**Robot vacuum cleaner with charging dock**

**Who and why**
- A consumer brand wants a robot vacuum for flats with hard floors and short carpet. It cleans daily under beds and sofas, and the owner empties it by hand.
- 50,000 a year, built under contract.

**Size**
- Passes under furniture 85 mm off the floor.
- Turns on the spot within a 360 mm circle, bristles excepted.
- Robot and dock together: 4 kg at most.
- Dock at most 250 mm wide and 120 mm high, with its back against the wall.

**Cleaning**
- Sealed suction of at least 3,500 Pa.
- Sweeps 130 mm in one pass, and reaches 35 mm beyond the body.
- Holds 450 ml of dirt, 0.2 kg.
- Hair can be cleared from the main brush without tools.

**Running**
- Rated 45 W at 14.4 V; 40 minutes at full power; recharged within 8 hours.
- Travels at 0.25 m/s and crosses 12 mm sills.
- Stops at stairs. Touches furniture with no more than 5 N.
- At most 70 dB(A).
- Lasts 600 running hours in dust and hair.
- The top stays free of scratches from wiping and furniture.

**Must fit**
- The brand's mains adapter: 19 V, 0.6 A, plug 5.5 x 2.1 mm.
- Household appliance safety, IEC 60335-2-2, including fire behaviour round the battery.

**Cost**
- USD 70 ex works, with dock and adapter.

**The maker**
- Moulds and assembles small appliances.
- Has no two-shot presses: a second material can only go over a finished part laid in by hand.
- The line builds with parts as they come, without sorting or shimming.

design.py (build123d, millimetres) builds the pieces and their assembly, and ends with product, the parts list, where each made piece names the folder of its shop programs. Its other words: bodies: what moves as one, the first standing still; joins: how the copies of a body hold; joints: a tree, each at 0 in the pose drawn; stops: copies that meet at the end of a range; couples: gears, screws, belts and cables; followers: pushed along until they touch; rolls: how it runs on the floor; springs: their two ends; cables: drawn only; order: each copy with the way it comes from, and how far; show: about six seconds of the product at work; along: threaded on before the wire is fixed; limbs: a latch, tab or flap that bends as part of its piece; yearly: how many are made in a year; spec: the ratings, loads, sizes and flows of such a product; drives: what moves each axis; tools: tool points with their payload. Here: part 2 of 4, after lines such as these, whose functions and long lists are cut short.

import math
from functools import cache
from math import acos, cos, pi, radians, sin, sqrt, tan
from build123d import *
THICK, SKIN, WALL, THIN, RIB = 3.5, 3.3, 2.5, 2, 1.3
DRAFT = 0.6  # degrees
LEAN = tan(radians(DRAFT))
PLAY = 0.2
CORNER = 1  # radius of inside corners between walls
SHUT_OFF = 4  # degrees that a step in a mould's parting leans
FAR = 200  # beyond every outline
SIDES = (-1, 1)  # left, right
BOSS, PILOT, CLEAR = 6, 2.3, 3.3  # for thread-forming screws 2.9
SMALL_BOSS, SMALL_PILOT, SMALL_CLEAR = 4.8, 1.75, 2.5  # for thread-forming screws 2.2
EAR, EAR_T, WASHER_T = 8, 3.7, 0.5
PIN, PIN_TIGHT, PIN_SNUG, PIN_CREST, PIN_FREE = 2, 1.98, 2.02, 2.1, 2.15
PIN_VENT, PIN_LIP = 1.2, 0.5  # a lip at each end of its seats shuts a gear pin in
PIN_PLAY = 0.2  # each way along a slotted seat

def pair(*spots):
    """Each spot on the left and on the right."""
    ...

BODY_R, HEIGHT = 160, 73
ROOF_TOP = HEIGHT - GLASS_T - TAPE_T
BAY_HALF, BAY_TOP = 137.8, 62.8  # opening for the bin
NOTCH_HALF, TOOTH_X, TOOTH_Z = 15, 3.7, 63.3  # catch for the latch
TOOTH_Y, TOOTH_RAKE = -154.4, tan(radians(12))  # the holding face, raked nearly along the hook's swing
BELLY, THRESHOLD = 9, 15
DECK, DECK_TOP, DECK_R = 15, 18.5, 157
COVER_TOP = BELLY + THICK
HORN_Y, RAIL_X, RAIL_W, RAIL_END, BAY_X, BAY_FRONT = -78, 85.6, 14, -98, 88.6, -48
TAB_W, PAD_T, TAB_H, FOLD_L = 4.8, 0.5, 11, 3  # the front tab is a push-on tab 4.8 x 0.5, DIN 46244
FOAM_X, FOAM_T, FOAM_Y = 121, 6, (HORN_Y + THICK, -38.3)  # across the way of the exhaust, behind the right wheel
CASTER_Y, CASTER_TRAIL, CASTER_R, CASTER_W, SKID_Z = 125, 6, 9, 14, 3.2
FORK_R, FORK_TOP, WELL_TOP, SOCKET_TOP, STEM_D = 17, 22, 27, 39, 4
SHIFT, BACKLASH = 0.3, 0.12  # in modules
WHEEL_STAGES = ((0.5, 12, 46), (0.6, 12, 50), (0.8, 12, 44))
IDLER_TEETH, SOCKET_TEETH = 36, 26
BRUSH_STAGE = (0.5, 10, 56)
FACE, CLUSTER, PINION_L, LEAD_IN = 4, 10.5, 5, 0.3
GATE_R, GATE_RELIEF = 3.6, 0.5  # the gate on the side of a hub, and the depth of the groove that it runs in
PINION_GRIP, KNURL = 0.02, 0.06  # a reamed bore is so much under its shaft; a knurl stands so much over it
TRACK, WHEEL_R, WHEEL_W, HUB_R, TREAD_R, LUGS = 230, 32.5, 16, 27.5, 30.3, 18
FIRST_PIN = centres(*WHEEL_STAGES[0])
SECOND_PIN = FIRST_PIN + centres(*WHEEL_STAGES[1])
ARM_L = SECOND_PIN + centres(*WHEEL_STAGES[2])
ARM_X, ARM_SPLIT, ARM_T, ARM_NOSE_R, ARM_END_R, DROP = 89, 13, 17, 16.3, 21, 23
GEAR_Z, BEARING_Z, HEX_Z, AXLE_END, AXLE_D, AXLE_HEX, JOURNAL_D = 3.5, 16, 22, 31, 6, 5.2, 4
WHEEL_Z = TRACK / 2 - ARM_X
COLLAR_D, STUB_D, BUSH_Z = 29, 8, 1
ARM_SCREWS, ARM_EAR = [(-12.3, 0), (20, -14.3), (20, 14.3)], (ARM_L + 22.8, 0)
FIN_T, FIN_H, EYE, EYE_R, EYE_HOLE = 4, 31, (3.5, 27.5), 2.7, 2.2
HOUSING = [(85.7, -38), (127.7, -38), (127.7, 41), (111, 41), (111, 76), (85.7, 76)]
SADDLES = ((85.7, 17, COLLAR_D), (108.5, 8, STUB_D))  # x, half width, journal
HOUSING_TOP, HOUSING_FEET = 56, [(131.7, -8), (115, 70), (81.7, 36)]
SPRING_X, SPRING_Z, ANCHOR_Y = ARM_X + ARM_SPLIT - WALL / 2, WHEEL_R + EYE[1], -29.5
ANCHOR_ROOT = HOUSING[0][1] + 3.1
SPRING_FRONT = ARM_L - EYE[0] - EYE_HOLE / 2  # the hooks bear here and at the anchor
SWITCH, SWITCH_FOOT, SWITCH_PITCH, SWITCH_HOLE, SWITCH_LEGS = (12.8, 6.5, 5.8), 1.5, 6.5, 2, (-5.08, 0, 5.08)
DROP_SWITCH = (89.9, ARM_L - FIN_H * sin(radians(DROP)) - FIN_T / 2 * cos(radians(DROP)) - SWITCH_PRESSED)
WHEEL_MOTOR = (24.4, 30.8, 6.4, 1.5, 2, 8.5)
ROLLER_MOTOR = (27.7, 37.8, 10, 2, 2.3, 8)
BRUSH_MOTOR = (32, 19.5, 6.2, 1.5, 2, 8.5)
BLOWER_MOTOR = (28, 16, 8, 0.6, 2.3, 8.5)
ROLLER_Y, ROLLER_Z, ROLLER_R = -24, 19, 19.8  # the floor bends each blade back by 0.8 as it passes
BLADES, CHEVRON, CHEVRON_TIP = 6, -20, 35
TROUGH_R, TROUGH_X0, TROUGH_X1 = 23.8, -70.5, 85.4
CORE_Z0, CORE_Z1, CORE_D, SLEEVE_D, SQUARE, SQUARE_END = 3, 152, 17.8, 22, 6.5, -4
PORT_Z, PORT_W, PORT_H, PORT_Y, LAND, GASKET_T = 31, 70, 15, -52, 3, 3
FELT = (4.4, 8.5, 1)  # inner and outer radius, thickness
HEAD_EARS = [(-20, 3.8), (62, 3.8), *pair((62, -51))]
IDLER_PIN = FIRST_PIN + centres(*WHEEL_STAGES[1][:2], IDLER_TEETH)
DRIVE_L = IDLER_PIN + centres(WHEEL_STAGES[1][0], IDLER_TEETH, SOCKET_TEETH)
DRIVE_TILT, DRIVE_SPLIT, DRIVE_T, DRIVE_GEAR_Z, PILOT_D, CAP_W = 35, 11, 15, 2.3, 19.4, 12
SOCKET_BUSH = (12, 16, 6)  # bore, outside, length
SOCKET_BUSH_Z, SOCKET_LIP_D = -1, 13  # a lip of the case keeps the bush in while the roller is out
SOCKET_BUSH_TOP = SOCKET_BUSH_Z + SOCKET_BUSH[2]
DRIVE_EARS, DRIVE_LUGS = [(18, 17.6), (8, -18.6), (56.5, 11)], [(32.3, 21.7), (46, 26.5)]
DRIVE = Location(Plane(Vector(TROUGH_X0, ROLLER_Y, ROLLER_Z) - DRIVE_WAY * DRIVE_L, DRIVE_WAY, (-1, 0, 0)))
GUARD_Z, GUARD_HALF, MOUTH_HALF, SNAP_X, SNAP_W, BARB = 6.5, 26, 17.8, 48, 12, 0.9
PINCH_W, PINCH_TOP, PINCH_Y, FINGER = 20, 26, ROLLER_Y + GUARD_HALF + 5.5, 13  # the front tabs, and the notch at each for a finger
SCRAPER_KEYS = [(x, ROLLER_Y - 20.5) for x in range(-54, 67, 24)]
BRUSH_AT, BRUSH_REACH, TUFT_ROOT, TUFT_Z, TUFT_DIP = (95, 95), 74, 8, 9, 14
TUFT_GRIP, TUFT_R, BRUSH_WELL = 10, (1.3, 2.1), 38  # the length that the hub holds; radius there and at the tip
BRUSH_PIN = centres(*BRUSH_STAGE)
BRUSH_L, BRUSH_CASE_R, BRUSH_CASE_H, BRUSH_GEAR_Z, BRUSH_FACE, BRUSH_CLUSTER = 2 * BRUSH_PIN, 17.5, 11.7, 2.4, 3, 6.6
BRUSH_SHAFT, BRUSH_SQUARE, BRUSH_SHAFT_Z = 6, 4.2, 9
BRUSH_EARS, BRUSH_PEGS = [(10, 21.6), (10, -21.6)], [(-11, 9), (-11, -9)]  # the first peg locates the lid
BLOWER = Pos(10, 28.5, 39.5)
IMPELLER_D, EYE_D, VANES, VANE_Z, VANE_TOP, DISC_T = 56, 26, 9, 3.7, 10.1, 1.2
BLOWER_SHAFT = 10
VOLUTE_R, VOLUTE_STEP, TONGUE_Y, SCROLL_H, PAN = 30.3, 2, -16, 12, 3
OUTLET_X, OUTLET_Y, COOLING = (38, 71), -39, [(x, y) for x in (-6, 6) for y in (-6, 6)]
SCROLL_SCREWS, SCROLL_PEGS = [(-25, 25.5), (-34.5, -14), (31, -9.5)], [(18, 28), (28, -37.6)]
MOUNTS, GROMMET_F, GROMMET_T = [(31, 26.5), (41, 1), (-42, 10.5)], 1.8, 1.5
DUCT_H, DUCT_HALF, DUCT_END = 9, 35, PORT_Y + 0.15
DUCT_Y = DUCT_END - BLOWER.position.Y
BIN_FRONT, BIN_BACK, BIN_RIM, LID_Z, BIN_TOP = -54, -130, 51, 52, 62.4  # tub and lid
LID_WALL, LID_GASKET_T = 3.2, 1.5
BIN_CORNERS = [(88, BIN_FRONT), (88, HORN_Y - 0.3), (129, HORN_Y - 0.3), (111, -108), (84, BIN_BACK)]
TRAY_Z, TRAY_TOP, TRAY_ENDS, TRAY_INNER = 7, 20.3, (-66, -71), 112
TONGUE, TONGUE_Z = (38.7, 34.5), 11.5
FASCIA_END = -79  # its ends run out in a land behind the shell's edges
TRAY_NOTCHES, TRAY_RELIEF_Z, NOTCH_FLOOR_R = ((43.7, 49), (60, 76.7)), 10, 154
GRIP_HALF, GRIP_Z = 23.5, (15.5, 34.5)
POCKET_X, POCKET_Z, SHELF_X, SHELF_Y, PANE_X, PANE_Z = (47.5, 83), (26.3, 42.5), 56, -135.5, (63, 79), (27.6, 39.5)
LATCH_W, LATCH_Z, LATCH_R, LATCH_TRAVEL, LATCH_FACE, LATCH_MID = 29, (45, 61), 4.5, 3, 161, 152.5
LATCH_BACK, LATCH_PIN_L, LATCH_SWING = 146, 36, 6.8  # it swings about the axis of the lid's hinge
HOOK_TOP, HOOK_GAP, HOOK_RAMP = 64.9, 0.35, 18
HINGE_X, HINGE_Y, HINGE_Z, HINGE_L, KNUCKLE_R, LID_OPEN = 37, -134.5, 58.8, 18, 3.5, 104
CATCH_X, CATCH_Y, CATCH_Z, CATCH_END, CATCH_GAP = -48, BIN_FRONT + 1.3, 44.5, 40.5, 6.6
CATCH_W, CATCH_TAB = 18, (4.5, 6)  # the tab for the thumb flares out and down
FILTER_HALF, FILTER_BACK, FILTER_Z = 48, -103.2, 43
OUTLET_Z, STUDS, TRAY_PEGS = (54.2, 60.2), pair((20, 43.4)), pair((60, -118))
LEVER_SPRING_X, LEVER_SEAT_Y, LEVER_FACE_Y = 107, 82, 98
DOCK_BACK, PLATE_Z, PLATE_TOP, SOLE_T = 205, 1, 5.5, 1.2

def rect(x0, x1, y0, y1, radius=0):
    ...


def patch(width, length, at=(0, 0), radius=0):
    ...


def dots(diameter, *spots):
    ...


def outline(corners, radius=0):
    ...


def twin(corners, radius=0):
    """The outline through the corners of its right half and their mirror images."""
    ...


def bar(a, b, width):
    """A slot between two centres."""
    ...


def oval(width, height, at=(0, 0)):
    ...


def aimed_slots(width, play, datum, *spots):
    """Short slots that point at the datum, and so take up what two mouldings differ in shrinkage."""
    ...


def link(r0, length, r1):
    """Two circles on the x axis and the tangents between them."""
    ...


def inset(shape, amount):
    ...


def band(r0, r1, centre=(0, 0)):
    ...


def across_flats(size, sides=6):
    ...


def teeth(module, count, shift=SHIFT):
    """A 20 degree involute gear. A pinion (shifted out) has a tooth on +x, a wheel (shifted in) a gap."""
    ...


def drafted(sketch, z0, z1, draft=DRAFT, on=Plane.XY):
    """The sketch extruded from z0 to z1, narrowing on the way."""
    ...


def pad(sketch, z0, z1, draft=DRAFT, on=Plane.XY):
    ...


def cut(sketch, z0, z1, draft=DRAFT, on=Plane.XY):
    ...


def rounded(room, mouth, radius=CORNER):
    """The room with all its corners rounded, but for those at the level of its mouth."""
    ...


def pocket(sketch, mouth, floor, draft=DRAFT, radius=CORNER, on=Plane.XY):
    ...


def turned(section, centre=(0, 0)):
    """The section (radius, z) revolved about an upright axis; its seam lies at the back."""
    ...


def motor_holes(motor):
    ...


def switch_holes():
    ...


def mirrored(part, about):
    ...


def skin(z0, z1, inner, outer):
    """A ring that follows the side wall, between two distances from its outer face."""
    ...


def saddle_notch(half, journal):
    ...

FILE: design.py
def make_caster_fork():
    cheek = CASTER_W / 2 + 0.3
    with BuildPart() as fork:
        pad(dots(2 * FORK_R), 13, FORK_TOP)
        cut(dots(2 * FORK_R - 3), 13, FORK_TOP - THIN)
        side_view = outline([(-CASTER_TRAIL - 6, FORK_TOP - 1), (-CASTER_TRAIL - 4, 6), (-CASTER_TRAIL - 2, SKID_Z), (-1, SKID_Z), (12.8, BELLY + 0.5), (13, FORK_TOP - 1)])
        for side in SIDES:  # the cheeks are skids that lift the roller onto a threshold
            plan = drafted(rect(side * (cheek - 0.15), side * (cheek + 2.8), -FORK_R, FORK_R), FORK_TOP - 1, 0)
            add(plan & drafted(side_view, -FORK_R, FORK_R, 0, Plane.YZ))
        cut(dots(PIN_SNUG, (-CASTER_TRAIL, CASTER_R)), -FORK_R, FORK_R, 0, Plane.YZ)
        pad(dots(9), FORK_TOP, WELL_TOP - 0.05)
        cut(dots(STEM_D - 0.04), FORK_TOP - THIN, WELL_TOP, 0)
    return fork.part


def make_caster_roller():
    with BuildPart() as roller:
        with BuildSketch(Plane.XZ):
            with BuildLine():
                crown = ThreePointArc((CASTER_R - 1.2, -CASTER_W / 2), (CASTER_R, 0), (CASTER_R - 1.2, CASTER_W / 2))
                Polyline(crown @ 1, (PIN_FREE / 2, CASTER_W / 2), (PIN_FREE / 2, -CASTER_W / 2), crown @ 0)
            make_face()
        revolve(axis=Axis.Z)
        for side in SIDES:
            add(turned(outline([(2.8, side * CASTER_W / 2), (6.2, side * CASTER_W / 2), (6, side), (3, side)])), mode=Mode.SUBTRACT)
    return roller.part


STEM_GROOVE = SOCKET_TOP - 0.1 - (FORK_TOP - THIN)
STEM_L, STEM_HEAD, CLIP = STEM_GROOVE + 2.2, (6.5, 1.3), (3.2, 0.6)
GRIP_RING = (4.8, 0.5)  # outside, wire


def make_caster_stem():
    with BuildPart() as stem:
        pad(dots(STEM_D), 0, STEM_L, 0)
        chamfer(stem.edges().sort_by(Axis.Z)[-1], 0.3)
        pad(dots(STEM_HEAD[0]), 0, -STEM_HEAD[1], 0)
        cut(band(CLIP[0] / 2, STEM_D), STEM_GROOVE, STEM_GROOVE + CLIP[1], 0)  # the grip ring closes into it, and the caster pulls out by hand
    return stem.part


# ================================================================ gears
def pinion(module, count, bore, length):
    with BuildPart() as gear:
        pad(teeth(module, count), 0, length, 0)
        cut(dots(bore), 0, length, 0)
        cut(dots(bore + 2 * LEAD_IN), 0, LEAD_IN + 0.1, 45)
    return gear.part


def make_wheel_pinion():
    return pinion(*WHEEL_STAGES[0][:2], WHEEL_MOTOR[4] - PINION_GRIP, PINION_L)


def make_roller_pinion():
    return pinion(*WHEEL_STAGES[0][:2], ROLLER_MOTOR[4] - PINION_GRIP, PINION_L)


def make_brush_pinion():
    return pinion(*BRUSH_STAGE[:2], BRUSH_MOTOR[4], PINION_L)


def toothed_wheel(module, count, z0, z1, hub):
    """Rim, hub and a web in the middle."""
    pad(teeth(module, count, -SHIFT), z0, z1, 0)
    for face, floor in ((z0, (z0 + z1 - THIN) / 2), (z1, (z0 + z1 + THIN) / 2)):
        cut(band(hub / 2, module * (count / 2 - 1.6) - 1.8), face, floor, 0)


def cluster(driven, driving, face, length):
    """The wheel of one stage and the pinion of the next."""
    with BuildPart() as gear:
        toothed_wheel(driven[0], driven[2], 0, face, driving[0] * (driving[1] + 3))
        pad(teeth(*driving[:2]), face, length, 0)
        cut(dots(PIN_FREE), 0, length, 0)
    return gear.part


def make_first_gear():
    return cluster(*WHEEL_STAGES[:2], FACE, CLUSTER)


def make_second_gear():
    return cluster(*WHEEL_STAGES[1:], FACE, CLUSTER)


def make_axle_gear():
    with BuildPart() as gear:
        toothed_wheel(WHEEL_STAGES[2][0], WHEEL_STAGES[2][2], GEAR_Z, GEAR_Z + 6, 11)
        cut(dots(12), GEAR_Z, 4.3, 0)
        pad(dots(11), GEAR_Z + 6, BEARING_Z - 2, 1.5)
        pad(dots(8.2), BEARING_Z - 2, BEARING_Z, 0)
        cut(dots(AXLE_D), 0, BEARING_Z, 0)
    return gear.part


def make_idler_gear():
    with BuildPart() as gear:
        toothed_wheel(WHEEL_STAGES[1][0], IDLER_TEETH, 0, FACE, 9)
        cut(dots(PIN_FREE), 0, FACE, 0)
    return gear.part


DRIVE_TOP_GEARS = DRIVE_GEAR_Z + CLUSTER - FACE
SOCKET_END = DRIVE_T - 0.5  # the journal's end and its gate lie sunk in the cover


def make_socket_gear():
    top, shoulder = DRIVE_TOP_GEARS + FACE, SOCKET_BUSH_TOP + PLAY
    with BuildPart() as gear:
        pad(teeth(WHEEL_STAGES[1][0], SOCKET_TEETH), DRIVE_TOP_GEARS, top, 0)
        pad(dots(12.9), DRIVE_TOP_GEARS, shoulder)
        pad(dots(SOCKET_BUSH[0] - PLAY), shoulder, -THIN)
        pad(dots(3.9), top, SOCKET_END, 0)
        cut(patch(SQUARE + 0.55, SQUARE + 0.55, radius=0.9), -THIN, top - THIN)  # its play lets the roller tilt out
    return gear.part


def make_brush_cluster():
    return cluster(BRUSH_STAGE, BRUSH_STAGE, BRUSH_FACE, BRUSH_CLUSTER)


def make_brush_gear():
    end, top = BRUSH_SHAFT_Z - DECK_TOP, BRUSH_GEAR_Z + BRUSH_FACE
    with BuildPart() as gear:
        toothed_wheel(BRUSH_STAGE[0], BRUSH_STAGE[2], BRUSH_GEAR_Z, top, 9)
        pad(dots(BRUSH_SHAFT), BRUSH_GEAR_Z, end + 4)
        pad(patch(BRUSH_SQUARE, BRUSH_SQUARE, radius=0.5), end + 4, end)
        pad(dots(3.8), top, BRUSH_CASE_H - THIN - PLAY)
        pad(dots(2.6), BRUSH_CASE_H - THIN - PLAY, BRUSH_CASE_H, 0)
        cut(dots(SMALL_PILOT), end, BRUSH_GEAR_Z + 1, 0)
    return gear.part


# ================================================================ wheel modules
def motor_seat(motor, z0, z1):
    cut(dots(motor[2] + 0.1) + dots(2.8, *motor_holes(motor)), z0, z1, 0)


def pin_seats(first, second):
    """The more heavily loaded pin locates the cover; the other lies in a slot."""
    return dots(PIN_SNUG, second) + aimed_slots(PIN_SNUG, PIN_PLAY, second, first)


def arm_outline():
    return link(ARM_NOSE_R, ARM_L, ARM_END_R)


@cache
def make_left_gear_case():
    pins, axle = [(FIRST_PIN, 0), (SECOND_PIN, 0)], (ARM_L, 0)
    with BuildPart() as case:
        pad(arm_outline() + dots(SMALL_BOSS + 0.6, ARM_EAR), ARM_SPLIT, 0)
        pad(rect(-FIN_T / 2, FIN_T / 2, ARM_NOSE_R - 1, FIN_H), ARM_SPLIT, 0)  # stop, and striker for the drop switch
        pad(dots(2 * EYE_R, EYE) + rect(0, EYE[0], EYE[1] - EYE_R, EYE[1]), ARM_SPLIT, ARM_SPLIT - WALL, 0)
        cut(dots(EYE_HOLE, EYE), ARM_SPLIT, ARM_SPLIT - WALL, 0)
        pocket(inset(arm_outline(), THIN), ARM_SPLIT, THIN, 1)
        pad(inset(arm_outline(), 1.1) - inset(arm_outline(), THIN), ARM_SPLIT, ARM_SPLIT + 1, 0)  # lapped joint
        pad(dots(SMALL_BOSS + 0.6, *ARM_SCREWS), THIN, ARM_SPLIT, 1)
        pad(dots(5, *pins), THIN, GEAR_Z - PLAY, 0)
        pad(dots(12, axle), THIN, 4, 0)
        add(turned(outline([(0, 0), (COLLAR_D / 2 + 0.8, 0), (COLLAR_D / 2 + 0.8, -0.5), (COLLAR_D / 2, -0.5), (COLLAR_D / 2 - 0.05, -5), (0, -5)])))
        pocket(dots(WHEEL_MOTOR[0] + 0.5), -5, 0, radius=0.8)  # the collar takes the motor's can
        cut(dots(SMALL_PILOT + 0.1, *ARM_SCREWS, ARM_EAR), ARM_SPLIT + 1, 4)
        cut(dots(PIN_VENT, *pins) + dots(JOURNAL_D + 1, axle), 0, 4, 0)
        cut(dots(7.96, axle), BUSH_Z, 4, 0)  # seat of a bush 4 x 8 x 3
        cut(dots(PIN_TIGHT, *pins), PIN_LIP, GEAR_Z, 0)
        motor_seat(WHEEL_MOTOR, 0, THIN)
    return case.part


def make_right_gear_case():
    return mirrored(make_left_gear_case(), Plane.XZ)


def make_gear_cover():
    pins, axle, under = [(FIRST_PIN, 0), (SECOND_PIN, 0)], (ARM_L, 0), ARM_T - THIN
    with BuildPart() as cover:
        pad(arm_outline(), ARM_SPLIT, ARM_T)
        pad(dots(SMALL_BOSS + 0.6, ARM_EAR), ARM_SPLIT, under, 0)
        cut(dots(4.6, ARM_EAR), under, ARM_T, 0)
        cut(inset(arm_outline(), THIN), ARM_SPLIT, under, 0)
        pad(dots(SMALL_BOSS + 0.2, *ARM_SCREWS), ARM_SPLIT, under, 0)
        cut(inset(arm_outline(), 1) - inset(arm_outline(), THIN + 0.1), ARM_SPLIT, ARM_SPLIT + 1.1, 0)
        pad(dots(5, *pins), GEAR_Z + CLUSTER + PLAY, under, 0)
        pad(dots(17.5, axle), under - 0.5, BEARING_Z + 5)
        cut(dots(12.96, axle), BEARING_Z, BEARING_Z + 5, 0)  # seat of bearing 686
        pad(dots(STUB_D + 3), ARM_T, SADDLES[1][0] - ARM_X - 0.4, 0)
        pad(dots(STUB_D), ARM_T, ARM_T + 6)
        cut(dots(STUB_D - 3.6), under, ARM_T + 4.2)
        cut(dots(10, axle) + dots(PIN_VENT, *pins) + dots(SMALL_CLEAR, *ARM_SCREWS, ARM_EAR), ARM_SPLIT, ARM_T, 0)
        cut(pin_seats(*pins), ARM_SPLIT, ARM_T - PIN_LIP + 0.1, 0)
    return cover.part


AXLE_START, AXLE_SHOULDER, AXLE_THREAD, AXLE_HOLE = BUSH_Z + PLAY, 4.1, 5.5, 7.5


def make_axle():
    with BuildPart() as axle:
        pad(dots(JOURNAL_D - 0.04), AXLE_START, AXLE_SHOULDER, 0)
        chamfer(axle.edges().sort_by(Axis.Z)[0], 0.3)
        pad(dots(AXLE_D), AXLE_SHOULDER, HEX_Z, 0)  # knurled under the gear
        pad(across_flats(AXLE_HEX), HEX_Z, AXLE_END, 0)
        cut(dots(2.5), AXLE_END - AXLE_THREAD, AXLE_END, 0)  # M2.5
        cut(dots(2.05), AXLE_END - AXLE_HOLE, AXLE_END, 0)
    return axle.part


@cache
def make_wheel_hub():
    half, seat = WHEEL_W / 2, AXLE_END + 0.1 - WHEEL_Z
    nose = BEARING_Z + 5 - WHEEL_Z
    with BuildPart() as hub:
        for way in SIDES:
            pad(dots(2 * HUB_R), 0, way * half, 1.5)
            pocket(dots(2 * (HUB_R - WALL)), way * half, way * WALL / 2, 1.5, WALL / 2)
        with PolarLocations(HUB_R, 12):  # keys for the tyre
            pad(patch(2.4, 4), -1.5, 1.5, 0)
        with PolarLocations(HUB_R / 2 + 1.5, 6):
            pad(patch(HUB_R - 5.5, 1.6), WALL / 2, seat, 1)
        pad(dots(11), 0, seat + 1.6, 1.5)
        pad(dots(11), 0, nose + 1, 1.5)
        pad(dots(8.2), nose + 1, nose, 0)
        cut(dots(AXLE_D + 0.15), nose, nose + 1.1, 0)
        cut(across_flats(AXLE_HEX + 0.2), nose, seat, 0.55)
        cut(dots(2.8), seat, half, 0)
    return hub.part


def make_tyre():
    step = 360 / LUGS
    lug = band(TREAD_R - 0.5, WHEEL_R) & rect(0, FAR, -3.3, 3.3)
    with BuildPart() as tyre:
        pad(band(HUB_R - 0.5, TREAD_R), -WHEEL_W / 2, WHEEL_W / 2, 0)
        for way in SIDES:  # two staggered rows
            with PolarLocations(0, LUGS, start_angle=step / 2 * (way > 0)):
                pad(lug, 0, way * WHEEL_W / 2, 0)
        add(make_wheel_hub(), mode=Mode.SUBTRACT)
    return tyre.part


def housing_room():
    return rounded(drafted(inset(outline(HOUSING), WALL), DECK_TOP, HOUSING_TOP - THIN), DECK_TOP)


def anchor_eye():
    return rect(SPRING_X - 2.6, SPRING_X + 2.6, ANCHOR_ROOT, ANCHOR_Y + 1.8)


@cache
def make_right_wheel_housing():
    under = HOUSING_TOP - THIN
    stop = ARM_L - (FIN_T / 2 + (HOUSING_TOP - WHEEL_R) * sin(radians(DROP))) / cos(radians(DROP))
    slot, back = (SPRING_X - 4.6, SPRING_X + 4.6), ANCHOR_ROOT
    with BuildPart() as housing:
        pad(outline(HOUSING, 3), DECK_TOP, HOUSING_TOP)
        pad(dots(4.4, (HOUSING[0][0] + 1.2, DROP_SWITCH[1])), DECK_TOP, HOUSING_TOP)  # under the switch's inner peg
        for (x, y), way in zip(HOUSING_FEET, (-1, -1, 1)):
            pad(dots(EAR, (x, y)) + rect(x, x + way * 5, y - EAR / 2 + 0.5, y + EAR / 2 - 0.5), DECK_TOP, DECK_TOP + EAR_T)
        cut(dots(CLEAR, *HOUSING_FEET), DECK_TOP, DECK_TOP + EAR_T, 0)
        add(housing_room(), mode=Mode.SUBTRACT)
        for x, half, journal in SADDLES:
            cut(saddle_notch(half, journal), x - 0.2, x + WALL + 0.4, 0, Plane.YZ)
        pad(rect(*slot, back - WALL, back + 1), HOUSING_TOP, SPRING_Z + 1, 1)  # anchor of the spring
        cut(rect(*slot, back, stop + 1) + rect(slot[0], 124, -28, 28) + rect(ARM_X - PLAY, slot[1], stop, ARM_L + FIN_T / 2), under - CORNER, SPRING_Z + 1, 0)
        pad(anchor_eye() - dots(EYE_HOLE, (SPRING_X, ANCHOR_Y - EYE_HOLE / 2)), SPRING_Z - 1, SPRING_Z + 1, 0)
        with Locations(DROP_SWITCH):
            pad(dots(SWITCH_HOLE - 0.1, *switch_holes()), HOUSING_TOP, HOUSING_TOP + 5, 0)  # a rib of the top shell keeps the switch on them
    return housing.part


def make_left_wheel_housing():
    return mirrored(make_right_wheel_housing(), Plane.YZ)


def coil(outer, wire, length):
    with BuildPart() as spring:
        pad(band(outer / 2 - wire, outer / 2), 0, length, 0)
    return spring.part


# springs: outer diameter, wire, fitted length
WHEEL_SPRING = (7.5, 0.9, SPRING_FRONT - ANCHOR_Y)
LEVER_SPRING = (4.4, 0.4, LEVER_FACE_Y - LEVER_SEAT_Y)
LATCH_SPRING = (5, 0.4, LATCH_Z[0] - GRIP_Z[1] - THIN)
CONTACT_SPRING = (4, 0.3, BELLY - PAD_T - 1 - PLATE_Z - SOLE_T)


def make_wheel_spring():
    return coil(*WHEEL_SPRING)


def make_lever_spring():
    return coil(*LEVER_SPRING)


def make_latch_spring():
    return coil(*LATCH_SPRING)


def make_contact_spring():
    return coil(*CONTACT_SPRING)


# ================================================================ cleaning head
def arch(radius, flare):
    """A half circle over the roller's axis, on legs that reach the belly."""
    with BuildSketch() as section:
        with BuildLine():
            top = ThreePointArc((ROLLER_Y - radius, ROLLER_Z), (ROLLER_Y, ROLLER_Z + radius), (ROLLER_Y + radius, ROLLER_Z))
            Polyline(top @ 1, (ROLLER_Y + radius, DECK_TOP), (ROLLER_Y + radius + flare, BELLY), (ROLLER_Y - radius - flare, BELLY), (ROLLER_Y - radius, DECK_TOP), top @ 0)
        make_face()
    return section.sketch


def trough_room():
    ends = drafted(rect(TROUGH_X0 + THIN - 0.1, TROUGH_X1 - THIN, -60, 20), BELLY, 45)
    return rounded(drafted(arch(TROUGH_R - WALL, 0.15), TROUGH_X0, TROUGH_X1, 0, Plane.YZ) & ends, BELLY)


def port_outline(grow):
    return oval(PORT_W + 2 * grow, PORT_H + 2 * grow, (0, PORT_Z))


def drive_lugs():
    return [tuple((DRIVE * Pos(*spot)).position)[1:] for spot in DRIVE_LUGS]


def make_roller_housing():
    with BuildPart() as housing:
        pad(arch(TROUGH_R, -0.15), TROUGH_X0, TROUGH_X1 + 0.2, 0, Plane.YZ)
        cut(outline([(TROUGH_X1 + 0.05, BELLY - 1), (TROUGH_X1 + 0.2, DECK_TOP), (TROUGH_X1 - 0.15, 50), (FAR, 50), (FAR, BELLY - 1)]), -60, 60, 0, Plane.XZ)
        pad(port_outline(LAND + 0.2), 26, -PORT_Y, DRAFT, Plane.XZ)
        for y, z in drive_lugs():
            pad(dots(SMALL_BOSS, (y, z)) + outline([(y - 2.4, z), (y - 2.6, z - 8), (y + 2.6, z - 8), (y + 2.4, z)]), TROUGH_X0, TROUGH_X0 + 3, 0, Plane.YZ)
            pad(dots(SMALL_BOSS - 0.4, (y, z)) + outline([(y - 2.2, z), (y - 2.4, z - 8), (y + 2.4, z - 8), (y + 2.2, z)]), TROUGH_X0 + 3, TROUGH_X0 + 7, 0, Plane.YZ)
        for x, y in HEAD_EARS:
            pad(bar((x, y), (x, ROLLER_Y), BOSS), DECK_TOP, DECK_TOP + EAR_T)
        add(trough_room(), mode=Mode.SUBTRACT)
        cut(dots(CLEAR, *HEAD_EARS), DECK_TOP, DECK_TOP + EAR_T, 0)
        cut(port_outline(0.1), -PORT_Y, -ROLLER_Y, DRAFT, Plane.XZ)
        cut(dots(SMALL_PILOT, *drive_lugs()), TROUGH_X0, TROUGH_X0 + 6, 0, Plane.YZ)
        cut(arch(PILOT_D / 2 + 0.1, 0.15), TROUGH_X0, TROUGH_X0 + 3, 0, Plane.YZ)
        cut(arch(CAP_W / 2 + 0.1, 0.15), TROUGH_X1 - 3, TROUGH_X1 + 1, 0, Plane.YZ)
    return housing.part


def drive_outline():
    return link(16.5, DRIVE_L, 12)


def drive_ears():
    return Sketch() + [bar((x, y), (min(x, DRIVE_L), 0), SMALL_BOSS + 0.6) for x, y in DRIVE_EARS]


def gate_groove(pin):
    return band(GATE_R - 1.1, GATE_R + 1.1, pin)


def make_roller_gear_case():
    pins, end = [(FIRST_PIN, 0), (IDLER_PIN, 0)], (DRIVE_L, 0)
    with BuildPart() as case:
        pad(drive_outline() + drive_ears(), 0, DRIVE_SPLIT)
        pad(dots(7, *DRIVE_LUGS) + outline([*DRIVE_LUGS, (50, 8), (28, 8)]), 0, THIN, 0)
        pocket(inset(drive_outline(), THIN), DRIVE_SPLIT, THIN)
        pad(dots(5, pins[0]), THIN, DRIVE_GEAR_Z - 0.1, 0)
        cut(gate_groove(pins[0]), THIN, THIN - GATE_RELIEF, 0)
        pad(dots(4.4, pins[1]), THIN, DRIVE_TOP_GEARS - PLAY)
        pad(dots(PILOT_D, end), -THIN, 0, 0)
        pad(dots(21, end), THIN, 4, 0)
        cut(dots(SOCKET_LIP_D, end) + dots(PIN_VENT, *pins), -THIN, DRIVE_TOP_GEARS, 0)
        cut(dots(SOCKET_BUSH[1] - 0.04, end), SOCKET_BUSH_Z, SOCKET_BUSH_TOP, 0)
        cut(dots(PIN_TIGHT, *pins), PIN_LIP, DRIVE_TOP_GEARS, 0)
        cut(dots(SMALL_PILOT + 0.1, *DRIVE_EARS), DRIVE_SPLIT, 1.5)
        cut(dots(SMALL_CLEAR, *DRIVE_LUGS), 0, THIN, 0)
        motor_seat(ROLLER_MOTOR, 0, THIN)
    return case.part


def make_roller_gear_cover():
    pins, under = [(FIRST_PIN, 0), (IDLER_PIN, 0)], DRIVE_GEAR_Z + CLUSTER + PLAY
    with BuildPart() as cover:
        pad(drive_outline(), DRIVE_SPLIT, DRIVE_T)
        pad(drive_ears(), DRIVE_SPLIT, under, 0)
        cut(dots(4.6, *DRIVE_EARS), under, DRIVE_T, 0)
        cut(inset(drive_outline(), THIN), DRIVE_SPLIT, under, 0)
        cut(gate_groove(pins[1]), under, under + GATE_RELIEF, 0)
        cut(dots(PIN_VENT, *pins) + dots(4.05, (DRIVE_L, 0)) + dots(SMALL_CLEAR, *DRIVE_EARS), DRIVE_SPLIT, DRIVE_T, 0)
        cut(pin_seats(*pins), DRIVE_SPLIT, DRIVE_T - PIN_LIP + 0.1, 0)
    return cover.part


@cache
def make_roller_core():
    with BuildPart() as core:
        pad(across_flats(CORE_D, 8), CORE_Z1, CORE_Z0, 0.8)  # its flats key the blades
        pad(patch(SQUARE, SQUARE, radius=1), CORE_Z0, SQUARE_END)
        chamfer(core.edges().group_by(Axis.Z)[0], 0.8)
        cut(dots(12.9), CORE_Z1, CORE_Z1 - 4, 0)  # seat of bearing 695
        cut(dots(13.6), CORE_Z1, CORE_Z1 - 1.2, 15)
        cut(dots(12.4), CORE_Z1 - 4, CORE_Z0 + WALL, 1)
        cut(dots(2), SQUARE_END, CORE_Z0 + WALL, 1)
    return core.part


def make_roller_blades():
    middle, half = (CORE_Z0 + CORE_Z1) / 2, (CORE_Z1 - CORE_Z0 - 1) / 2
    section = dots(SLEEVE_D) + [Rot(0, 0, CHEVRON_TIP + 360 * k / BLADES) * rect(0, ROLLER_R, -0.8, 0.8) for k in range(BLADES)]
    twisted = Solid.extrude_linear_with_rotation(section.face(), (0, 0, 0), (0, 0, half), CHEVRON)
    with BuildPart() as blades:
        with Locations((0, 0, middle)):
            add([twisted, twisted.mirror(Plane.XY)])
        add(make_roller_core(), mode=Mode.SUBTRACT)
        cut(dots(13.5), 0, CORE_Z1, 0)
    return blades.part

def make_roller_cap():
    face, centre = TROUGH_X0 + CORE_Z1, Pos(-ROLLER_Y, -ROLLER_Z)
    with BuildPart() as cap:
        pad(centre * arch(CAP_W / 2, 0.15), 1.6, TROUGH_X1 - face, 0)
        pad(centre * arch(CAP_W / 2 + 3, 0), 0.5, 1.6, 0)
        pad(dots(7), 0, 0.5, 0)
        pad(dots(5.08), 0, -4, 0)  # in bearing 695
        cut(dots(2.2), TROUGH_X1 - face, -2.6, 0)
    return cap.part


def make_felt_washer():
    with BuildPart() as washer:
        pad(band(*FELT[:2]), 0, FELT[2], 0)
    return washer.part


def guard_tabs(side_view, width, foot):
    """Two tabs that taper from this width at their foot."""
    return drafted(side_view, -FAR, FAR, 0, Plane.YZ) & drafted(Sketch() + [patch(width, FAR, spot) for spot in pair((SNAP_X, 0))], foot, PINCH_TOP, SHUT_OFF)


@cache
def make_roller_guard():
    with BuildPart() as guard:
        pad(rect(TROUGH_X0 + 0.3, TROUGH_X1, ROLLER_Y - GUARD_HALF, ROLLER_Y + GUARD_HALF, 2), GUARD_Z, BELLY, 0)
        chamfer(guard.edges().group_by(Axis.Z)[0], 1.4)
        cut(rect(TROUGH_X0 + 3.2, TROUGH_X1 - 4, ROLLER_Y - MOUTH_HALF, ROLLER_Y + MOUTH_HALF, 1) + dots(WALL, *SCRAPER_KEYS), GUARD_Z, BELLY, 0)
        # the rear tabs hook over the deck; the front ones are loops, which a finger pinches off the bottom cover, and which fit no rear slot
        tab = [(-1.35, BELLY), (0, BELLY), (0.12, DECK_TOP + 0.05), (BARB, DECK_TOP + 0.05), (BARB, DECK_TOP + 1), (-0.4, 21.5), (-1.2, 21.5)]
        hook, edge, ledge = outline([(ROLLER_Y - GUARD_HALF - y, z) for y, z in tab]), ROLLER_Y + GUARD_HALF, COVER_TOP + 0.05
        loop = outline([(edge - 1.4, BELLY), (edge - 1.2, PINCH_TOP), (PINCH_Y - 0.3, PINCH_TOP), (PINCH_Y, ledge), (PINCH_Y - 0.1, BELLY - 2),
                        (PINCH_Y - 1.35, BELLY - 2), (PINCH_Y - 1.6, PINCH_TOP - 1.4), (edge + 0.2, PINCH_TOP - 1.4), (edge, BELLY)])
        loop += outline([(PINCH_Y - 0.5, ledge), (PINCH_Y + BARB, ledge), (PINCH_Y + BARB, ledge + 0.4), (PINCH_Y - 0.5, ledge + 3)])
        add(guard_tabs(hook, SNAP_W, BELLY))
        add(guard_tabs(loop, PINCH_W, BELLY - 2))
    return guard.part


def make_scraper():
    y = SCRAPER_KEYS[0][1]
    with BuildPart() as scraper:
        pad(outline([(y - 2.5, GUARD_Z), (y - 2.5, GUARD_Z - 1.2), (y, GUARD_Z - 1.5), (y + 1.4, 0), (y + 2.4, 0), (y + 2.5, GUARD_Z)]), TROUGH_X0 + 5, TROUGH_X1 - 6, 0, Plane.YZ)
        pad(dots(WALL, *SCRAPER_KEYS), GUARD_Z, BELLY, 0)
    return scraper.part


# ================================================================ side brush
def brush_outline():
    return bar((0, 0), (BRUSH_L, 0), 2 * BRUSH_CASE_R)


def make_brush_gear_case():
    under = BRUSH_CASE_H - THIN
    with BuildPart() as case:
        pad(brush_outline(), BRUSH_CASE_H, THIN)
        pad(Sketch() + [bar(spot, (spot[0], spot[1] / 2), 7) for spot in BRUSH_EARS], BRUSH_CASE_H, BRUSH_CASE_H - WALL, 0)
        pocket(inset(brush_outline(), THIN), THIN, under)
        pad(dots(5, *BRUSH_PEGS), under, THIN)
        pad(dots(5, (BRUSH_PIN, 0)), under, BRUSH_GEAR_Z + BRUSH_CLUSTER + PLAY, 0)
        cut(dots(2, BRUSH_PEGS[0]) + aimed_slots(2, PIN_PLAY, *BRUSH_PEGS), THIN, under, 0.7)
        cut(dots(CLEAR, *BRUSH_EARS) + dots(PIN_VENT, (BRUSH_PIN, 0)) + dots(2.75, (BRUSH_L, 0)), THIN, BRUSH_CASE_H, 0)
        cut(dots(PIN_TIGHT, (BRUSH_PIN, 0)), THIN, BRUSH_CASE_H - PIN_LIP, 0)
        motor_seat(BRUSH_MOTOR, under, BRUSH_CASE_H)
    return case.part


def make_brush_gear_lid():
    with BuildPart() as lid:
        pad(brush_outline(), 0, THIN, 0)
        pad(dots(5, (BRUSH_PIN, 0)) + dots(9, (BRUSH_L, 0)), THIN, BRUSH_GEAR_Z - 0.1, 0)
        pad(dots(10, (BRUSH_L, 0)), 0, -5)
        pad(dots(2.07, *BRUSH_PEGS), THIN, THIN + 3, 0.7)  # pressed into the case
        chamfer(lid.edges().group_by(Axis.Z)[-1], LEAD_IN)
        cut(aimed_slots(PIN_SNUG, PIN_PLAY, BRUSH_PEGS[0], (BRUSH_PIN, 0)), 1.1, BRUSH_GEAR_Z, 0)
        cut(dots(BRUSH_SHAFT + 0.05, (BRUSH_L, 0)), -5, BRUSH_GEAR_Z, 0)
        cut(dots(BRUSH_SHAFT + 0.6, (BRUSH_L, 0)), BRUSH_GEAR_Z, -2.5, 2)  # the lower end is the bearing
    return lid.part


TUFTS = [Rot(0, 0, 120 * k + 65) * Location((TUFT_ROOT, 0, TUFT_Z), (0, 90 + TUFT_DIP, 0)) for k in range(3)]


@cache
def make_bristle_tuft(bent=True):
    """It is straight when free; the floor bends its outer half level."""
    dip, length = radians(TUFT_DIP), BRUSH_REACH - TUFT_ROOT
    knee = (TUFT_Z - TUFT_R[1]) / sin(dip)
    outer = Location((0, 0, knee), (0, -TUFT_DIP * bent, 0))
    sections = [(Pos(0, 0, TUFT_GRIP), TUFT_R[0]), (Location((0, 0, knee), (0, -TUFT_DIP * bent / 2, 0)), 1.8), (outer * Pos(0, 0, length - knee * cos(dip)), TUFT_R[1])]
    with BuildPart() as tuft:
        pad(dots(2 * TUFT_R[0]), 0, TUFT_GRIP, 0)
        loft([place * dots(2 * radius).face() for place, radius in sections], ruled=True)
    return tuft.part


@cache
def make_brush_core():
    seat, top = BRUSH_SHAFT_Z - 1.5, BRUSH_SHAFT_Z + 3.9
    with BuildPart() as core:
        for face in (seat - THIN, top):
            pad(dots(9.4), TUFT_Z, face)
        pad(across_flats(12), TUFT_Z - 1.2, TUFT_Z, 0)  # keys the rubber
        cut(patch(BRUSH_SQUARE + 0.15, BRUSH_SQUARE + 0.15), top, BRUSH_SHAFT_Z)
        cut(dots(SMALL_CLEAR), seat, BRUSH_SHAFT_Z, 0)
        cut(dots(4.8), seat - THIN, seat, 0)
    return core.part


def make_brush_hub():
    rim = TUFT_Z - (10 - TUFT_ROOT) * tan(radians(TUFT_DIP))
    with BuildPart() as hub:
        for face in (TUFT_Z - 2.8, TUFT_Z + 2.6):
            pad(dots(20), rim, face, 8)
        with Locations(*TUFTS):
            pad(dots(4.8), 0, TUFT_GRIP - 1, 1)
            add(make_bristle_tuft(), mode=Mode.SUBTRACT)
        add(make_brush_core(), mode=Mode.SUBTRACT)
        cut(dots(8), 0, DECK, 0)
    return hub.part


# ================================================================ blower
def volute(grow, end=OUTLET_Y):
    """A spiral of three arcs that runs out along +x, and turns to the rear over the roller housing."""
    a, r, tongue = VOLUTE_STEP / 2, VOLUTE_R + grow, TONGUE_Y + grow
    start = (-a + sqrt(r * r - (tongue - a) ** 2), tongue)
    with BuildSketch() as sketch:
        with BuildLine():
            first = ThreePointArc(start, (r - a, a), (-a, r + a))
            second = TangentArc(first @ 1, (-r - 3 * a, -a), tangent=(-1, 0))
            third = TangentArc(second @ 1, (a, -r - 5 * a), tangent=(0, -1))
            inner, outer, bend = OUTLET_X[0] - grow, OUTLET_X[1] + grow, 18 + grow
            mouth = Polyline(third @ 1, (inner, -r - 5 * a), (inner, end), (outer, end), (outer, tongue - bend))
            elbow = TangentArc(mouth @ 1, (outer - bend, tongue), tangent=(0, 1))
            Line(elbow @ 1, start)
        make_face()
    return sketch.sketch


def scroll_outline():
    return volute(THIN) + dots(SMALL_BOSS + 0.6, *SCROLL_SCREWS) + dots(4.4, *SCROLL_PEGS)


def make_blower_scroll():
    with BuildPart() as scroll:
        pad(scroll_outline(), 0, SCROLL_H)
        pad(dots(2, *SCROLL_PEGS), SCROLL_H, SCROLL_H + THIN - PLAY, 0)  # centre the cover's eye on the impeller
        pad(Sketch() + [dots(13, (x, y)) + bar((x, y), (x / 2, y / 2), 11) for x, y in MOUNTS], 0, GROMMET_T, 0)
        pocket(volute(0, OUTLET_Y - 2), SCROLL_H, THIN, 1)
        pad(dots(BLOWER_MOTOR[0] + 2), 0, -PAN, 0)
        cut(dots(BLOWER_MOTOR[0] - 3), THIN, THIN - PAN, 0)
        cut(dots(8, *MOUNTS), 0, GROMMET_T, 0)  # for grommets 8 x 5 x 1.5
        cut(dots(SMALL_PILOT + 0.1, *SCROLL_SCREWS), SCROLL_H, 4)
        motor_seat(BLOWER_MOTOR, -PAN, 0)
        cut(dots(3.5, *COOLING), -PAN, 0, 0)  # the impeller's back draws air through the motor
    return scroll.part


def duct_outline(grow, end=DUCT_Y):
    x, r = -BLOWER.position.X, EYE_D / 2 + 2 + grow
    half = DUCT_HALF - THIN + grow
    return dots(2 * r) + outline([(-r + 0.5, 0), (x - half, DUCT_Y + 12), (x - half, end), (x + half, end), (x + half, DUCT_Y + 12), (r - 0.5, 0)])


DUCT_PEGS = [(-18.5, -22), (12, -22)]


def make_blower_cover():
    with BuildPart() as cover:
        pad(scroll_outline() + duct_outline(THIN), 0, THIN, 0)
        cut(dots(EYE_D) + dots(SMALL_CLEAR, *SCROLL_SCREWS) + dots(2.1, *DUCT_PEGS, *SCROLL_PEGS), 0, THIN, 0)
    return cover.part


def duct_passage():
    room = drafted(duct_outline(0, DUCT_Y - 2), 0, DUCT_H - THIN).solid()
    return room.fillet(CORNER, room.edges().group_by(Axis.Z)[-1])


def make_inlet_duct():
    with BuildPart() as duct:
        pad(duct_outline(THIN), 0, DUCT_H)
        add(duct_passage(), mode=Mode.SUBTRACT)
        pad(dots(3.6, *DUCT_PEGS), DUCT_H - THIN, 0)
        pad(dots(2, *DUCT_PEGS), 0, -THIN + PLAY, 0)
    return duct.part


def make_exhaust_foam():
    with BuildPart() as foam:
        pad(rect(FOAM_X - FOAM_T / 2, FOAM_X + FOAM_T / 2, *FOAM_Y), DECK_TOP, ROOF_TOP - THICK, 0)
    return foam.part


def make_impeller():
    with BuildSketch() as vane:  # curved backward
        with BuildLine():
            spine = ThreePointArc((EYE_D / 2, 0), (18.5, -8.5), (18.5, -19.1))
        SlotArc(spine, 1.4)
    with BuildPart() as impeller:
        pad(dots(IMPELLER_D), VANE_Z - DISC_T, VANE_Z, 0)
        pad(dots(6.4), VANE_Z, VANE_TOP, 10)
        pad(dots(6), VANE_Z - DISC_T, 0.5, 0)
        with PolarLocations(0, VANES):
            pad(vane.sketch, VANE_Z, VANE_TOP, 1.2)
        disc = impeller.faces().filter_by(Plane.XY).filter_by_position(Axis.Z, VANE_Z, VANE_TOP - 1)[0]
        fillet(disc.inner_wires().edges(), DISC_T / 2)  # roots of vanes and hub
        cut(dots(BLOWER_MOTOR[4]), 0, BLOWER_SHAFT - PAN, 0)  # blind: the shaft's end sets its height
    return impeller.part


def make_impeller_shroud():
    """Welded and on its motor, the rotor is balanced to G6.3 by shaving this rim."""
    with BuildPart() as shroud:
        pad(band(EYE_D / 2 - 1.8, IMPELLER_D / 2), 0, DISC_T, 0)
        pad(band(EYE_D / 2 - 1.8, EYE_D / 2 - 0.7), -1, 0, 0)  # centres in the vanes
        pad(band(EYE_D / 2 - 1.8, EYE_D / 2 - 0.4), DISC_T, DISC_T + 1.8, 0)  # runs close in the eye
    return shroud.part


def make_port_gasket():
    with BuildPart() as gasket:
        pad(port_outline(LAND) - port_outline(0), 0, GASKET_T, 0)
    return gasket.part


def outlet_outline(grow):
    return rect(-DUCT_HALF + THIN - grow, DUCT_HALF - THIN + grow, OUTLET_Z[0] - grow, OUTLET_Z[1] + grow, 2 + grow)


def make_duct_gasket():
    with BuildPart() as gasket:
        pad(outlet_outline(LAND) - outlet_outline(0), 0, GASKET_T, 0)
    return gasket.part


# ================================================================ bin
def bin_plan():
    return twin(BIN_CORNERS, 3)


def rail_step(side, grow):
    x, outer, y, end = RAIL_X - 0.3 - grow, RAIL_X + RAIL_W + 0.6 + grow, HORN_Y - 0.6 - grow, RAIL_END - 0.6 - grow
    return outline([(side * a, b) for a, b in ((x, 0), (x, end), (outer, end), (outer, y), (FAR, y), (FAR, 0))])


def tub_room():
    steps = [drafted(rail_step(side, THIN), BELLY, DECK_TOP + 0.1 + THIN) for side in SIDES]
    return rounded(drafted(inset(inset(bin_plan(), LID_WALL), THIN - LID_WALL), BIN_RIM, BELLY + THIN) - steps, BIN_RIM)


def tub_back(z):
    return BIN_BACK + (BIN_RIM - z) * LEAN


def make_bin_tub():
    ear = outline([(HINGE_Y - KNUCKLE_R, HINGE_Z), (HINGE_Y - KNUCKLE_R - 0.1, BIN_RIM), (HINGE_Y + KNUCKLE_R + 0.1, BIN_RIM), (HINGE_Y + KNUCKLE_R, HINGE_Z)])
    gusset = outline([(HINGE_Y - KNUCKLE_R + 0.5, BIN_RIM - THIN), (BIN_BACK + 1, BIN_RIM - THIN), (BIN_BACK + 1, BIN_RIM - 10)])
    with BuildPart() as tub:
        pad(bin_plan(), BIN_RIM, BELLY)
        for side in SIDES:  # steps that ride on the rails
            pocket(rail_step(side, 0), BELLY, DECK_TOP + 0.1)
        for x, span, hole in ((0, LATCH_PIN_L, PIN_SNUG), (-HINGE_X, HINGE_L, PIN_FREE), (HINGE_X, HINGE_L, PIN_FREE)):  # ears for latch and lid
            pad(rect(x - span / 2, x + span / 2, HINGE_Y - KNUCKLE_R - 0.1, BIN_BACK + 1), BIN_RIM, BIN_RIM - THIN, 0)
            cheeks = Sketch() + [patch(3, 20, (x + way * (span - 3) / 2, HINGE_Y)) for way in SIDES]
            add(drafted(cheeks, BIN_RIM, BIN_TOP) & drafted(ear + dots(2 * KNUCKLE_R, (HINGE_Y, HINGE_Z)), -FAR, FAR, 0, Plane.YZ))
            ribs = Sketch() + [patch(1.8, 20, (x + way * (span - 4) / 2, HINGE_Y)) for way in SIDES]
            add(drafted(ribs, BIN_RIM, BIN_RIM - 10) & drafted(gusset, -FAR, FAR, 0, Plane.YZ))
            cut(dots(hole, (HINGE_Y, HINGE_Z)), x - span / 2, x + span / 2, 0, Plane.YZ)
        pad(patch(8, 2, (CATCH_X, BIN_FRONT)), BIN_RIM, CATCH_Z + 0.05)  # lug for the lid's catch
        back = tub.faces().filter_by_position(Axis.Y, BIN_BACK, BIN_BACK + 1).sort_by(SortBy.AREA)[-1]
        roots = back.edges().filter_by_position(Axis.Z, BIN_RIM - 11, BIN_RIM - 0.1).filter_by_position(Axis.X, -HINGE_X - HINGE_L, HINGE_X + HINGE_L)
        fillet(roots, 0.8)  # of the ears and their gussets
        add(tub_room(), mode=Mode.SUBTRACT)
        cut(port_outline(0) + dots(2, *STUDS), -BIN_FRONT - 1, -BIN_FRONT + 3, 0, Plane.XZ)
        pad(dots(3, *TRAY_PEGS), BELLY, TRAY_Z + PLAY, 0)
    return tub.part


def plenum(grow):
    return rect(-FILTER_HALF - grow, FILTER_HALF + grow, FILTER_BACK - grow, BIN_FRONT - LID_WALL + grow, 2)


def lid_room():
    return rounded(drafted(plenum(0), LID_Z, BIN_TOP - THIN), LID_Z)


def catch_window():
    return drafted(patch(CATCH_GAP, 2 * FAR, (CATCH_X, CATCH_Y)), BIN_TOP, CATCH_Z)


def catch_loop():
    """The catch as seen from the front: two legs, and the bar that joins them."""
    return drafted(patch(CATCH_W, FAR, (CATCH_X, CATCH_Y)), BIN_TOP, CATCH_END) - catch_window()


def make_bin_lid():
    knuckle = dots(2 * KNUCKLE_R, (HINGE_Y, HINGE_Z)) + rect(HINGE_Y, BIN_BACK + 1, HINGE_Z - KNUCKLE_R, HINGE_Z + KNUCKLE_R)
    with BuildPart() as lid:
        pad(bin_plan(), LID_Z, BIN_TOP)
        pocket(inset(bin_plan(), LID_WALL) - rect(-FILTER_HALF - 1.6, FILTER_HALF + 1.6, FILTER_BACK - 1.6, 0, 2), LID_Z, BIN_TOP - THIN)
        add(lid_room(), mode=Mode.SUBTRACT)
        pad(Sketch() + [rect(x - 0.7, x + 0.7, FILTER_BACK - 1, BIN_FRONT - 12) for x in (-24, 0, 24)], BIN_TOP - THIN, OUTLET_Z[0])
        cut(outlet_outline(0), -BIN_FRONT - 1, -BIN_FRONT + LID_WALL + 1, 0, Plane.XZ)
        for x, y in pair((HINGE_X, 0)):
            for way in SIDES:
                start = x + way * (HINGE_L / 2 - 3.2)
                pad(knuckle, start, start - way * 3.5, 0, Plane.YZ)
        cut(dots(PIN_SNUG, (HINGE_Y, HINGE_Z)), -FAR, FAR, 0, Plane.YZ)
        barb = [(CATCH_Y + 0.5, CATCH_Z), (CATCH_Y - 1.1, CATCH_Z), (CATCH_Y - 1.1, CATCH_Z - 0.7), (CATCH_Y + 0.5, CATCH_END + 0.4)]
        # the catch: a loop on two webs, with a barb under the tub's lug and a tab that lifts the lid as it frees it
        blade = [(BIN_FRONT - 1, BIN_TOP), (CATCH_Y + 1.6, BIN_TOP), (CATCH_Y + 1.85, CATCH_END), (CATCH_Y + 0.25, CATCH_END),
                 (CATCH_Y, BIN_TOP - THIN), (BIN_FRONT - 1, BIN_TOP - THIN)]
        add(drafted(outline(blade), -FAR, FAR, 0, Plane.YZ) & catch_loop())
        pad(outline(barb), CATCH_X - 3, CATCH_X + 3, 0, Plane.YZ)
        tip_y, tip_z = CATCH_Y + CATCH_TAB[0], CATCH_END - CATCH_TAB[1]
        tab = [(CATCH_Y + 0.3, CATCH_END + 0.3), (tip_y, tip_z), (tip_y + 1.3, tip_z + 0.9), (CATCH_Y + 1.5, CATCH_END + 1.6)]
        add(drafted(outline(tab), -FAR, FAR, 0, Plane.YZ) & drafted(patch(CATCH_W - 0.6, FAR, (CATCH_X, CATCH_Y)), CATCH_Z, tip_z))
    return lid.part


def make_lid_gasket():
    with BuildPart() as gasket:
        pad(twin(BIN_CORNERS) - inset(twin(BIN_CORNERS), LID_WALL), 0, LID_GASKET_T, 0)
    return gasket.part


def make_filter_frame():
    floor = FILTER_Z + 1.5
    with BuildPart() as frame:
        pad(plenum(-0.4), LID_Z, FILTER_Z)
        pad(plenum(0.3), LID_Z, OUTLET_Z[0], 0)  # squeezed into the lid
        cut(plenum(-1.9), OUTLET_Z[0], floor)
        with Locations((0, (FILTER_BACK + BIN_FRONT - LID_WALL) / 2)):
            with GridLocations(22.5, 20.5, 4, 2):
                cut(patch(20.5, 18.5, radius=1.5), FILTER_Z, floor, 0)
    return frame.part


def make_filter_mesh():
    with BuildPart() as mesh:
        pad(plenum(-2), 0, 0.5, 0)
    return mesh.part


def make_filter_foam():
    with BuildPart() as foam:
        pad(plenum(-1.8), 0, 2, 0)
    return foam.part


def make_pleated_filter():
    half, high, pleats = FILTER_HALF - 2.4, OUTLET_Z[0] - FILTER_Z - 4, 20
    fold = [(half * (k / pleats - 1), (high - 0.8) * (k % 2)) for k in range(2 * pleats + 1)]
    with BuildPart() as media:
        pad(outline([*fold, *((x, z + 0.8) for x, z in reversed(fold))]), -BIN_FRONT + LID_WALL + 2.6, -FILTER_BACK - 2.6, 0, Plane.XZ)
        pad(plenum(-1.8) - plenum(-2.8), 0, high, 0)
    return media.part


FLAP_AT = Location((0, BIN_FRONT - THIN - (BIN_RIM - STUDS[0][1]) * LEAN - 0.01, STUDS[0][1]), (90 - DRAFT, 0, 0))


def make_bin_flap():
    """The air bends it off the inlet, and it springs shut when the blower stops."""
    with BuildPart() as flap:
        pad(rect(-PORT_W / 2 - 2, PORT_W / 2 + 2, PORT_Z - PORT_H / 2 - 1.5 - STUDS[0][1], 1.7, 3), 0, 0.8, 0)
        studs = [(x, 0) for x, z in STUDS]
        pad(dots(2.1, *studs), 0, -THIN - 0.05, 0)
        pad(dots(3, *studs), -THIN - 0.05, -THIN - 1.3, 25)  # heads, pulled through the tub's wall
    return flap.part


def make_bin_fascia():
    inner, back = BODY_R - WALL, -BIN_BACK
    grip = rect(-GRIP_HALF, GRIP_HALF, *GRIP_Z, 3)
    face = twin([(TONGUE[1] - PLAY, TONGUE_Z + PLAY), (TONGUE[0] - PLAY, TRAY_TOP + PLAY), (BAY_HALF - 0.1, TRAY_TOP + PLAY), (BAY_HALF - 0.5, BIN_TOP)])
    with BuildPart() as fascia:
        add(skin(TRAY_Z, HEIGHT, -WALL, 0) & drafted(face, -FASCIA_END, FAR, 0, Plane.XZ))
        walls = Sketch() + [inset(grip, -THIN), *(rect(side * (POCKET_X[0] - THIN), side * (POCKET_X[1] + THIN), POCKET_Z[0] - THIN, POCKET_Z[1] + THIN, 4) for side in SIDES)]
        add(drafted(walls, BODY_R, back - 1, DRAFT, Plane.XZ) & drafted(dots(2 * inner + 2), 0, HEIGHT, 0))
        fillet(fascia.edges(Select.NEW), CORNER)  # where the pockets' walls meet the back of the skin
        cut(outline([(tub_back(0), 0), (tub_back(BIN_RIM), BIN_RIM), (-120, BIN_RIM), (-120, 0)]), -88, 88, 0, Plane.YZ)
        pocket(grip, BODY_R + 1, back + THIN, on=Plane.XZ)
        for side in SIDES:  # pockets, each with a sloping shelf and a sight window
            pocket(rect(side * POCKET_X[0], side * POCKET_X[1], *POCKET_Z, 2.2), BODY_R, back + WALL, on=Plane.XZ)
            low, (x0, x1) = POCKET_Z[0], POCKET_X
            shelf = [(x1, SHELF_Y, low), (SHELF_X, SHELF_Y, low + 2.2), (x0, -151.5, low), (SHELF_X, BIN_BACK - 1, low + 2.3), (x1, BIN_BACK - 1, low + 0.1), (x0, BIN_BACK - 1, low + 0.4)]
            ConvexPolyhedron([(side * x, y, z) for x, y, top in shelf for z in (top, low - 0.8)], align=None)
            cut(rect(side * PANE_X[0], side * PANE_X[1], *PANE_Z, 1.5), back - 1, back + 4, 0, Plane.XZ)
            cut(rect(side * (PANE_X[0] - 1.3), side * (PANE_X[1] + 1.3), PANE_Z[0] - 1.3, PANE_Z[1] + 1.3, 1), back - 1, back + 1.1, 0, Plane.XZ)
        cut(rect(-LATCH_W / 2 - PLAY, LATCH_W / 2 + PLAY, LATCH_Z[0] - LATCH_TRAVEL, LATCH_Z[1], LATCH_R), LATCH_MID, FAR, 0, Plane.XZ)
        seat = rect(-4.3, 4.3, -inner - 0.5, -LATCH_MID + 2) - bar((0, -LATCH_MID), (0, -140), LATCH_SPRING[0] + 0.4)
        pad(seat, GRIP_Z[1] + 1, GRIP_Z[1] + THIN + 2.2, 0)  # seat of the latch spring
    return fascia.part


def make_sight_pane():
    with BuildPart() as pane:
        pad(patch(PANE_X[1] - PANE_X[0] + 1.7, PANE_Z[1] - PANE_Z[0] + 2.3, radius=1), 0, 1, 0)
    return pane.part


def tray_notches():
    mouths = [rect(side * a, side * b, TRAY_RELIEF_Z + 1.5, TRAY_TOP - 1.5) for a, b in TRAY_NOTCHES for side in SIDES]
    return drafted(Sketch() + mouths, BODY_R + 5, 125, DRAFT, Plane.XZ) - drafted(dots(2 * NOTCH_FLOOR_R), 0, HEIGHT, 0)


def tray_room():
    return rounded(turned(outline([(0, BELLY), (BODY_R - WALL - 0.15, BELLY), (BODY_R - WALL, TRAY_TOP), (0, TRAY_TOP)])), TRAY_TOP)


def ahead_of_tray():
    return drafted(outline([(TRAY_ENDS[1], TRAY_Z - 1), (TRAY_ENDS[0], TRAY_TOP + 1), (FAR, TRAY_TOP + 1), (FAR, TRAY_Z - 1)]), -FAR, FAR, 0, Plane.YZ)


def make_drip_tray():
    inner = BODY_R - WALL
    with BuildPart() as tray:
        add(turned(outline([(TRAY_INNER, TRAY_Z), (BODY_R - 0.8, TRAY_Z), (BODY_R - 0.15, TRAY_Z + 2), (BODY_R, TRAY_TOP), (TRAY_INNER, TRAY_TOP)])))
        add(tray_room(), mode=Mode.SUBTRACT)
        add(ahead_of_tray(), mode=Mode.SUBTRACT)
        cut(dots(2 * inner - 8) & rect(-FAR, FAR, HORN_Y - 2, 0), TRAY_Z, BELLY, 0)
        cut(twin([(TONGUE[1], TONGUE_Z), (TONGUE[0], TRAY_TOP), (TONGUE[0], HEIGHT)]), 140, FAR, 0, Plane.XZ)
        (x0, x1), (x2, x3) = TRAY_NOTCHES
        for side in SIDES:  # a block for the notches, relieved and cored from below
            pad(band(NOTCH_FLOOR_R - THIN, inner + 1) & rect(side * (x0 - THIN), side * (x3 + THIN), -FAR, 0), BELLY, TRAY_TOP, 1)
            cut(band(NOTCH_FLOOR_R, BODY_R + 2) & rect(side * x0, side * x3, -FAR, 0), TRAY_Z, TRAY_RELIEF_Z, 0)
            cut(band(NOTCH_FLOOR_R, inner) & rect(side * (x1 + 1.6), side * (x2 - 1.6), -FAR, 0), TRAY_RELIEF_Z, TRAY_TOP - THIN, 1)
        add(tray_notches(), mode=Mode.SUBTRACT)
        cut(dots(3.1, *TRAY_PEGS), TRAY_Z, BELLY, 0)
    return tray.part


def make_latch():
    section, top = rect(-LATCH_W / 2, LATCH_W / 2, *LATCH_Z, LATCH_R), LATCH_Z[1] - 1
    foot, crest = ((TOOTH_Y + HOOK_GAP + (z - TOOTH_Z) * TOOTH_RAKE, z) for z in (top, HOOK_TOP))
    ramp_end = HOOK_TOP - (LATCH_MID - LATCH_BACK) * tan(radians(HOOK_RAMP))
    with BuildPart() as latch:
        pad(section, LATCH_MID, LATCH_FACE, DRAFT, Plane.XZ)
        chamfer(latch.edges().group_by(Axis.Y)[0], 0.6)
        pad(section, LATCH_MID, LATCH_BACK, DRAFT, Plane.XZ)
        cut(inset(section, THIN + 0.1), LATCH_BACK, LATCH_FACE - 7, DRAFT, Plane.XZ)
        pad(outline([foot, crest, (-LATCH_MID, HOOK_TOP), (0.8 - LATCH_MID, HOOK_TOP - 0.8), (0.8 - LATCH_MID, top)]), -11, 11, 0, Plane.YZ)  # hook
        # two arms to the pivot, a ramp for each tooth, and the peg for the spring
        arm = outline([(-LATCH_MID, LATCH_Z[0] + LATCH_R), (-LATCH_BACK, LATCH_Z[0] + LATCH_R + 0.1), (HINGE_Y + 1.4, HINGE_Z - 2.4), (HINGE_Y, HINGE_Z + 2.8), (-LATCH_MID, HINGE_Z + 3)])
        ramp = outline([(-LATCH_MID, top), (-LATCH_MID, HOOK_TOP), (-LATCH_BACK, ramp_end), (-LATCH_BACK, top)])
        for side in SIDES:
            for side_view, x, width in ((arm + dots(5.6, (HINGE_Y, HINGE_Z)), LATCH_W / 2 - 1.05, 2.1), (ramp, TOOTH_X, 3.4)):
                add(drafted(side_view, -FAR, FAR, 0, Plane.YZ) & drafted(patch(width, FAR, (side * x, 0)), LATCH_MID, -BIN_BACK, DRAFT, Plane.XZ))
        cut(dots(PIN_FREE, (HINGE_Y, HINGE_Z)), -FAR, FAR, 0, Plane.YZ)
        pad(dots(3.6, (0, -LATCH_MID)), LATCH_Z[0] + 1, LATCH_Z[0] - 2, 0)
        mouth = drafted(inset(section, 1.7), LATCH_FACE, LATCH_FACE - 5, 5, Plane.XZ).solid()  # hollow for the finger
        add(mouth.fillet(2.2, mouth.edges().group_by(Axis.Y)[-1]), mode=Mode.SUBTRACT)
    return latch.part
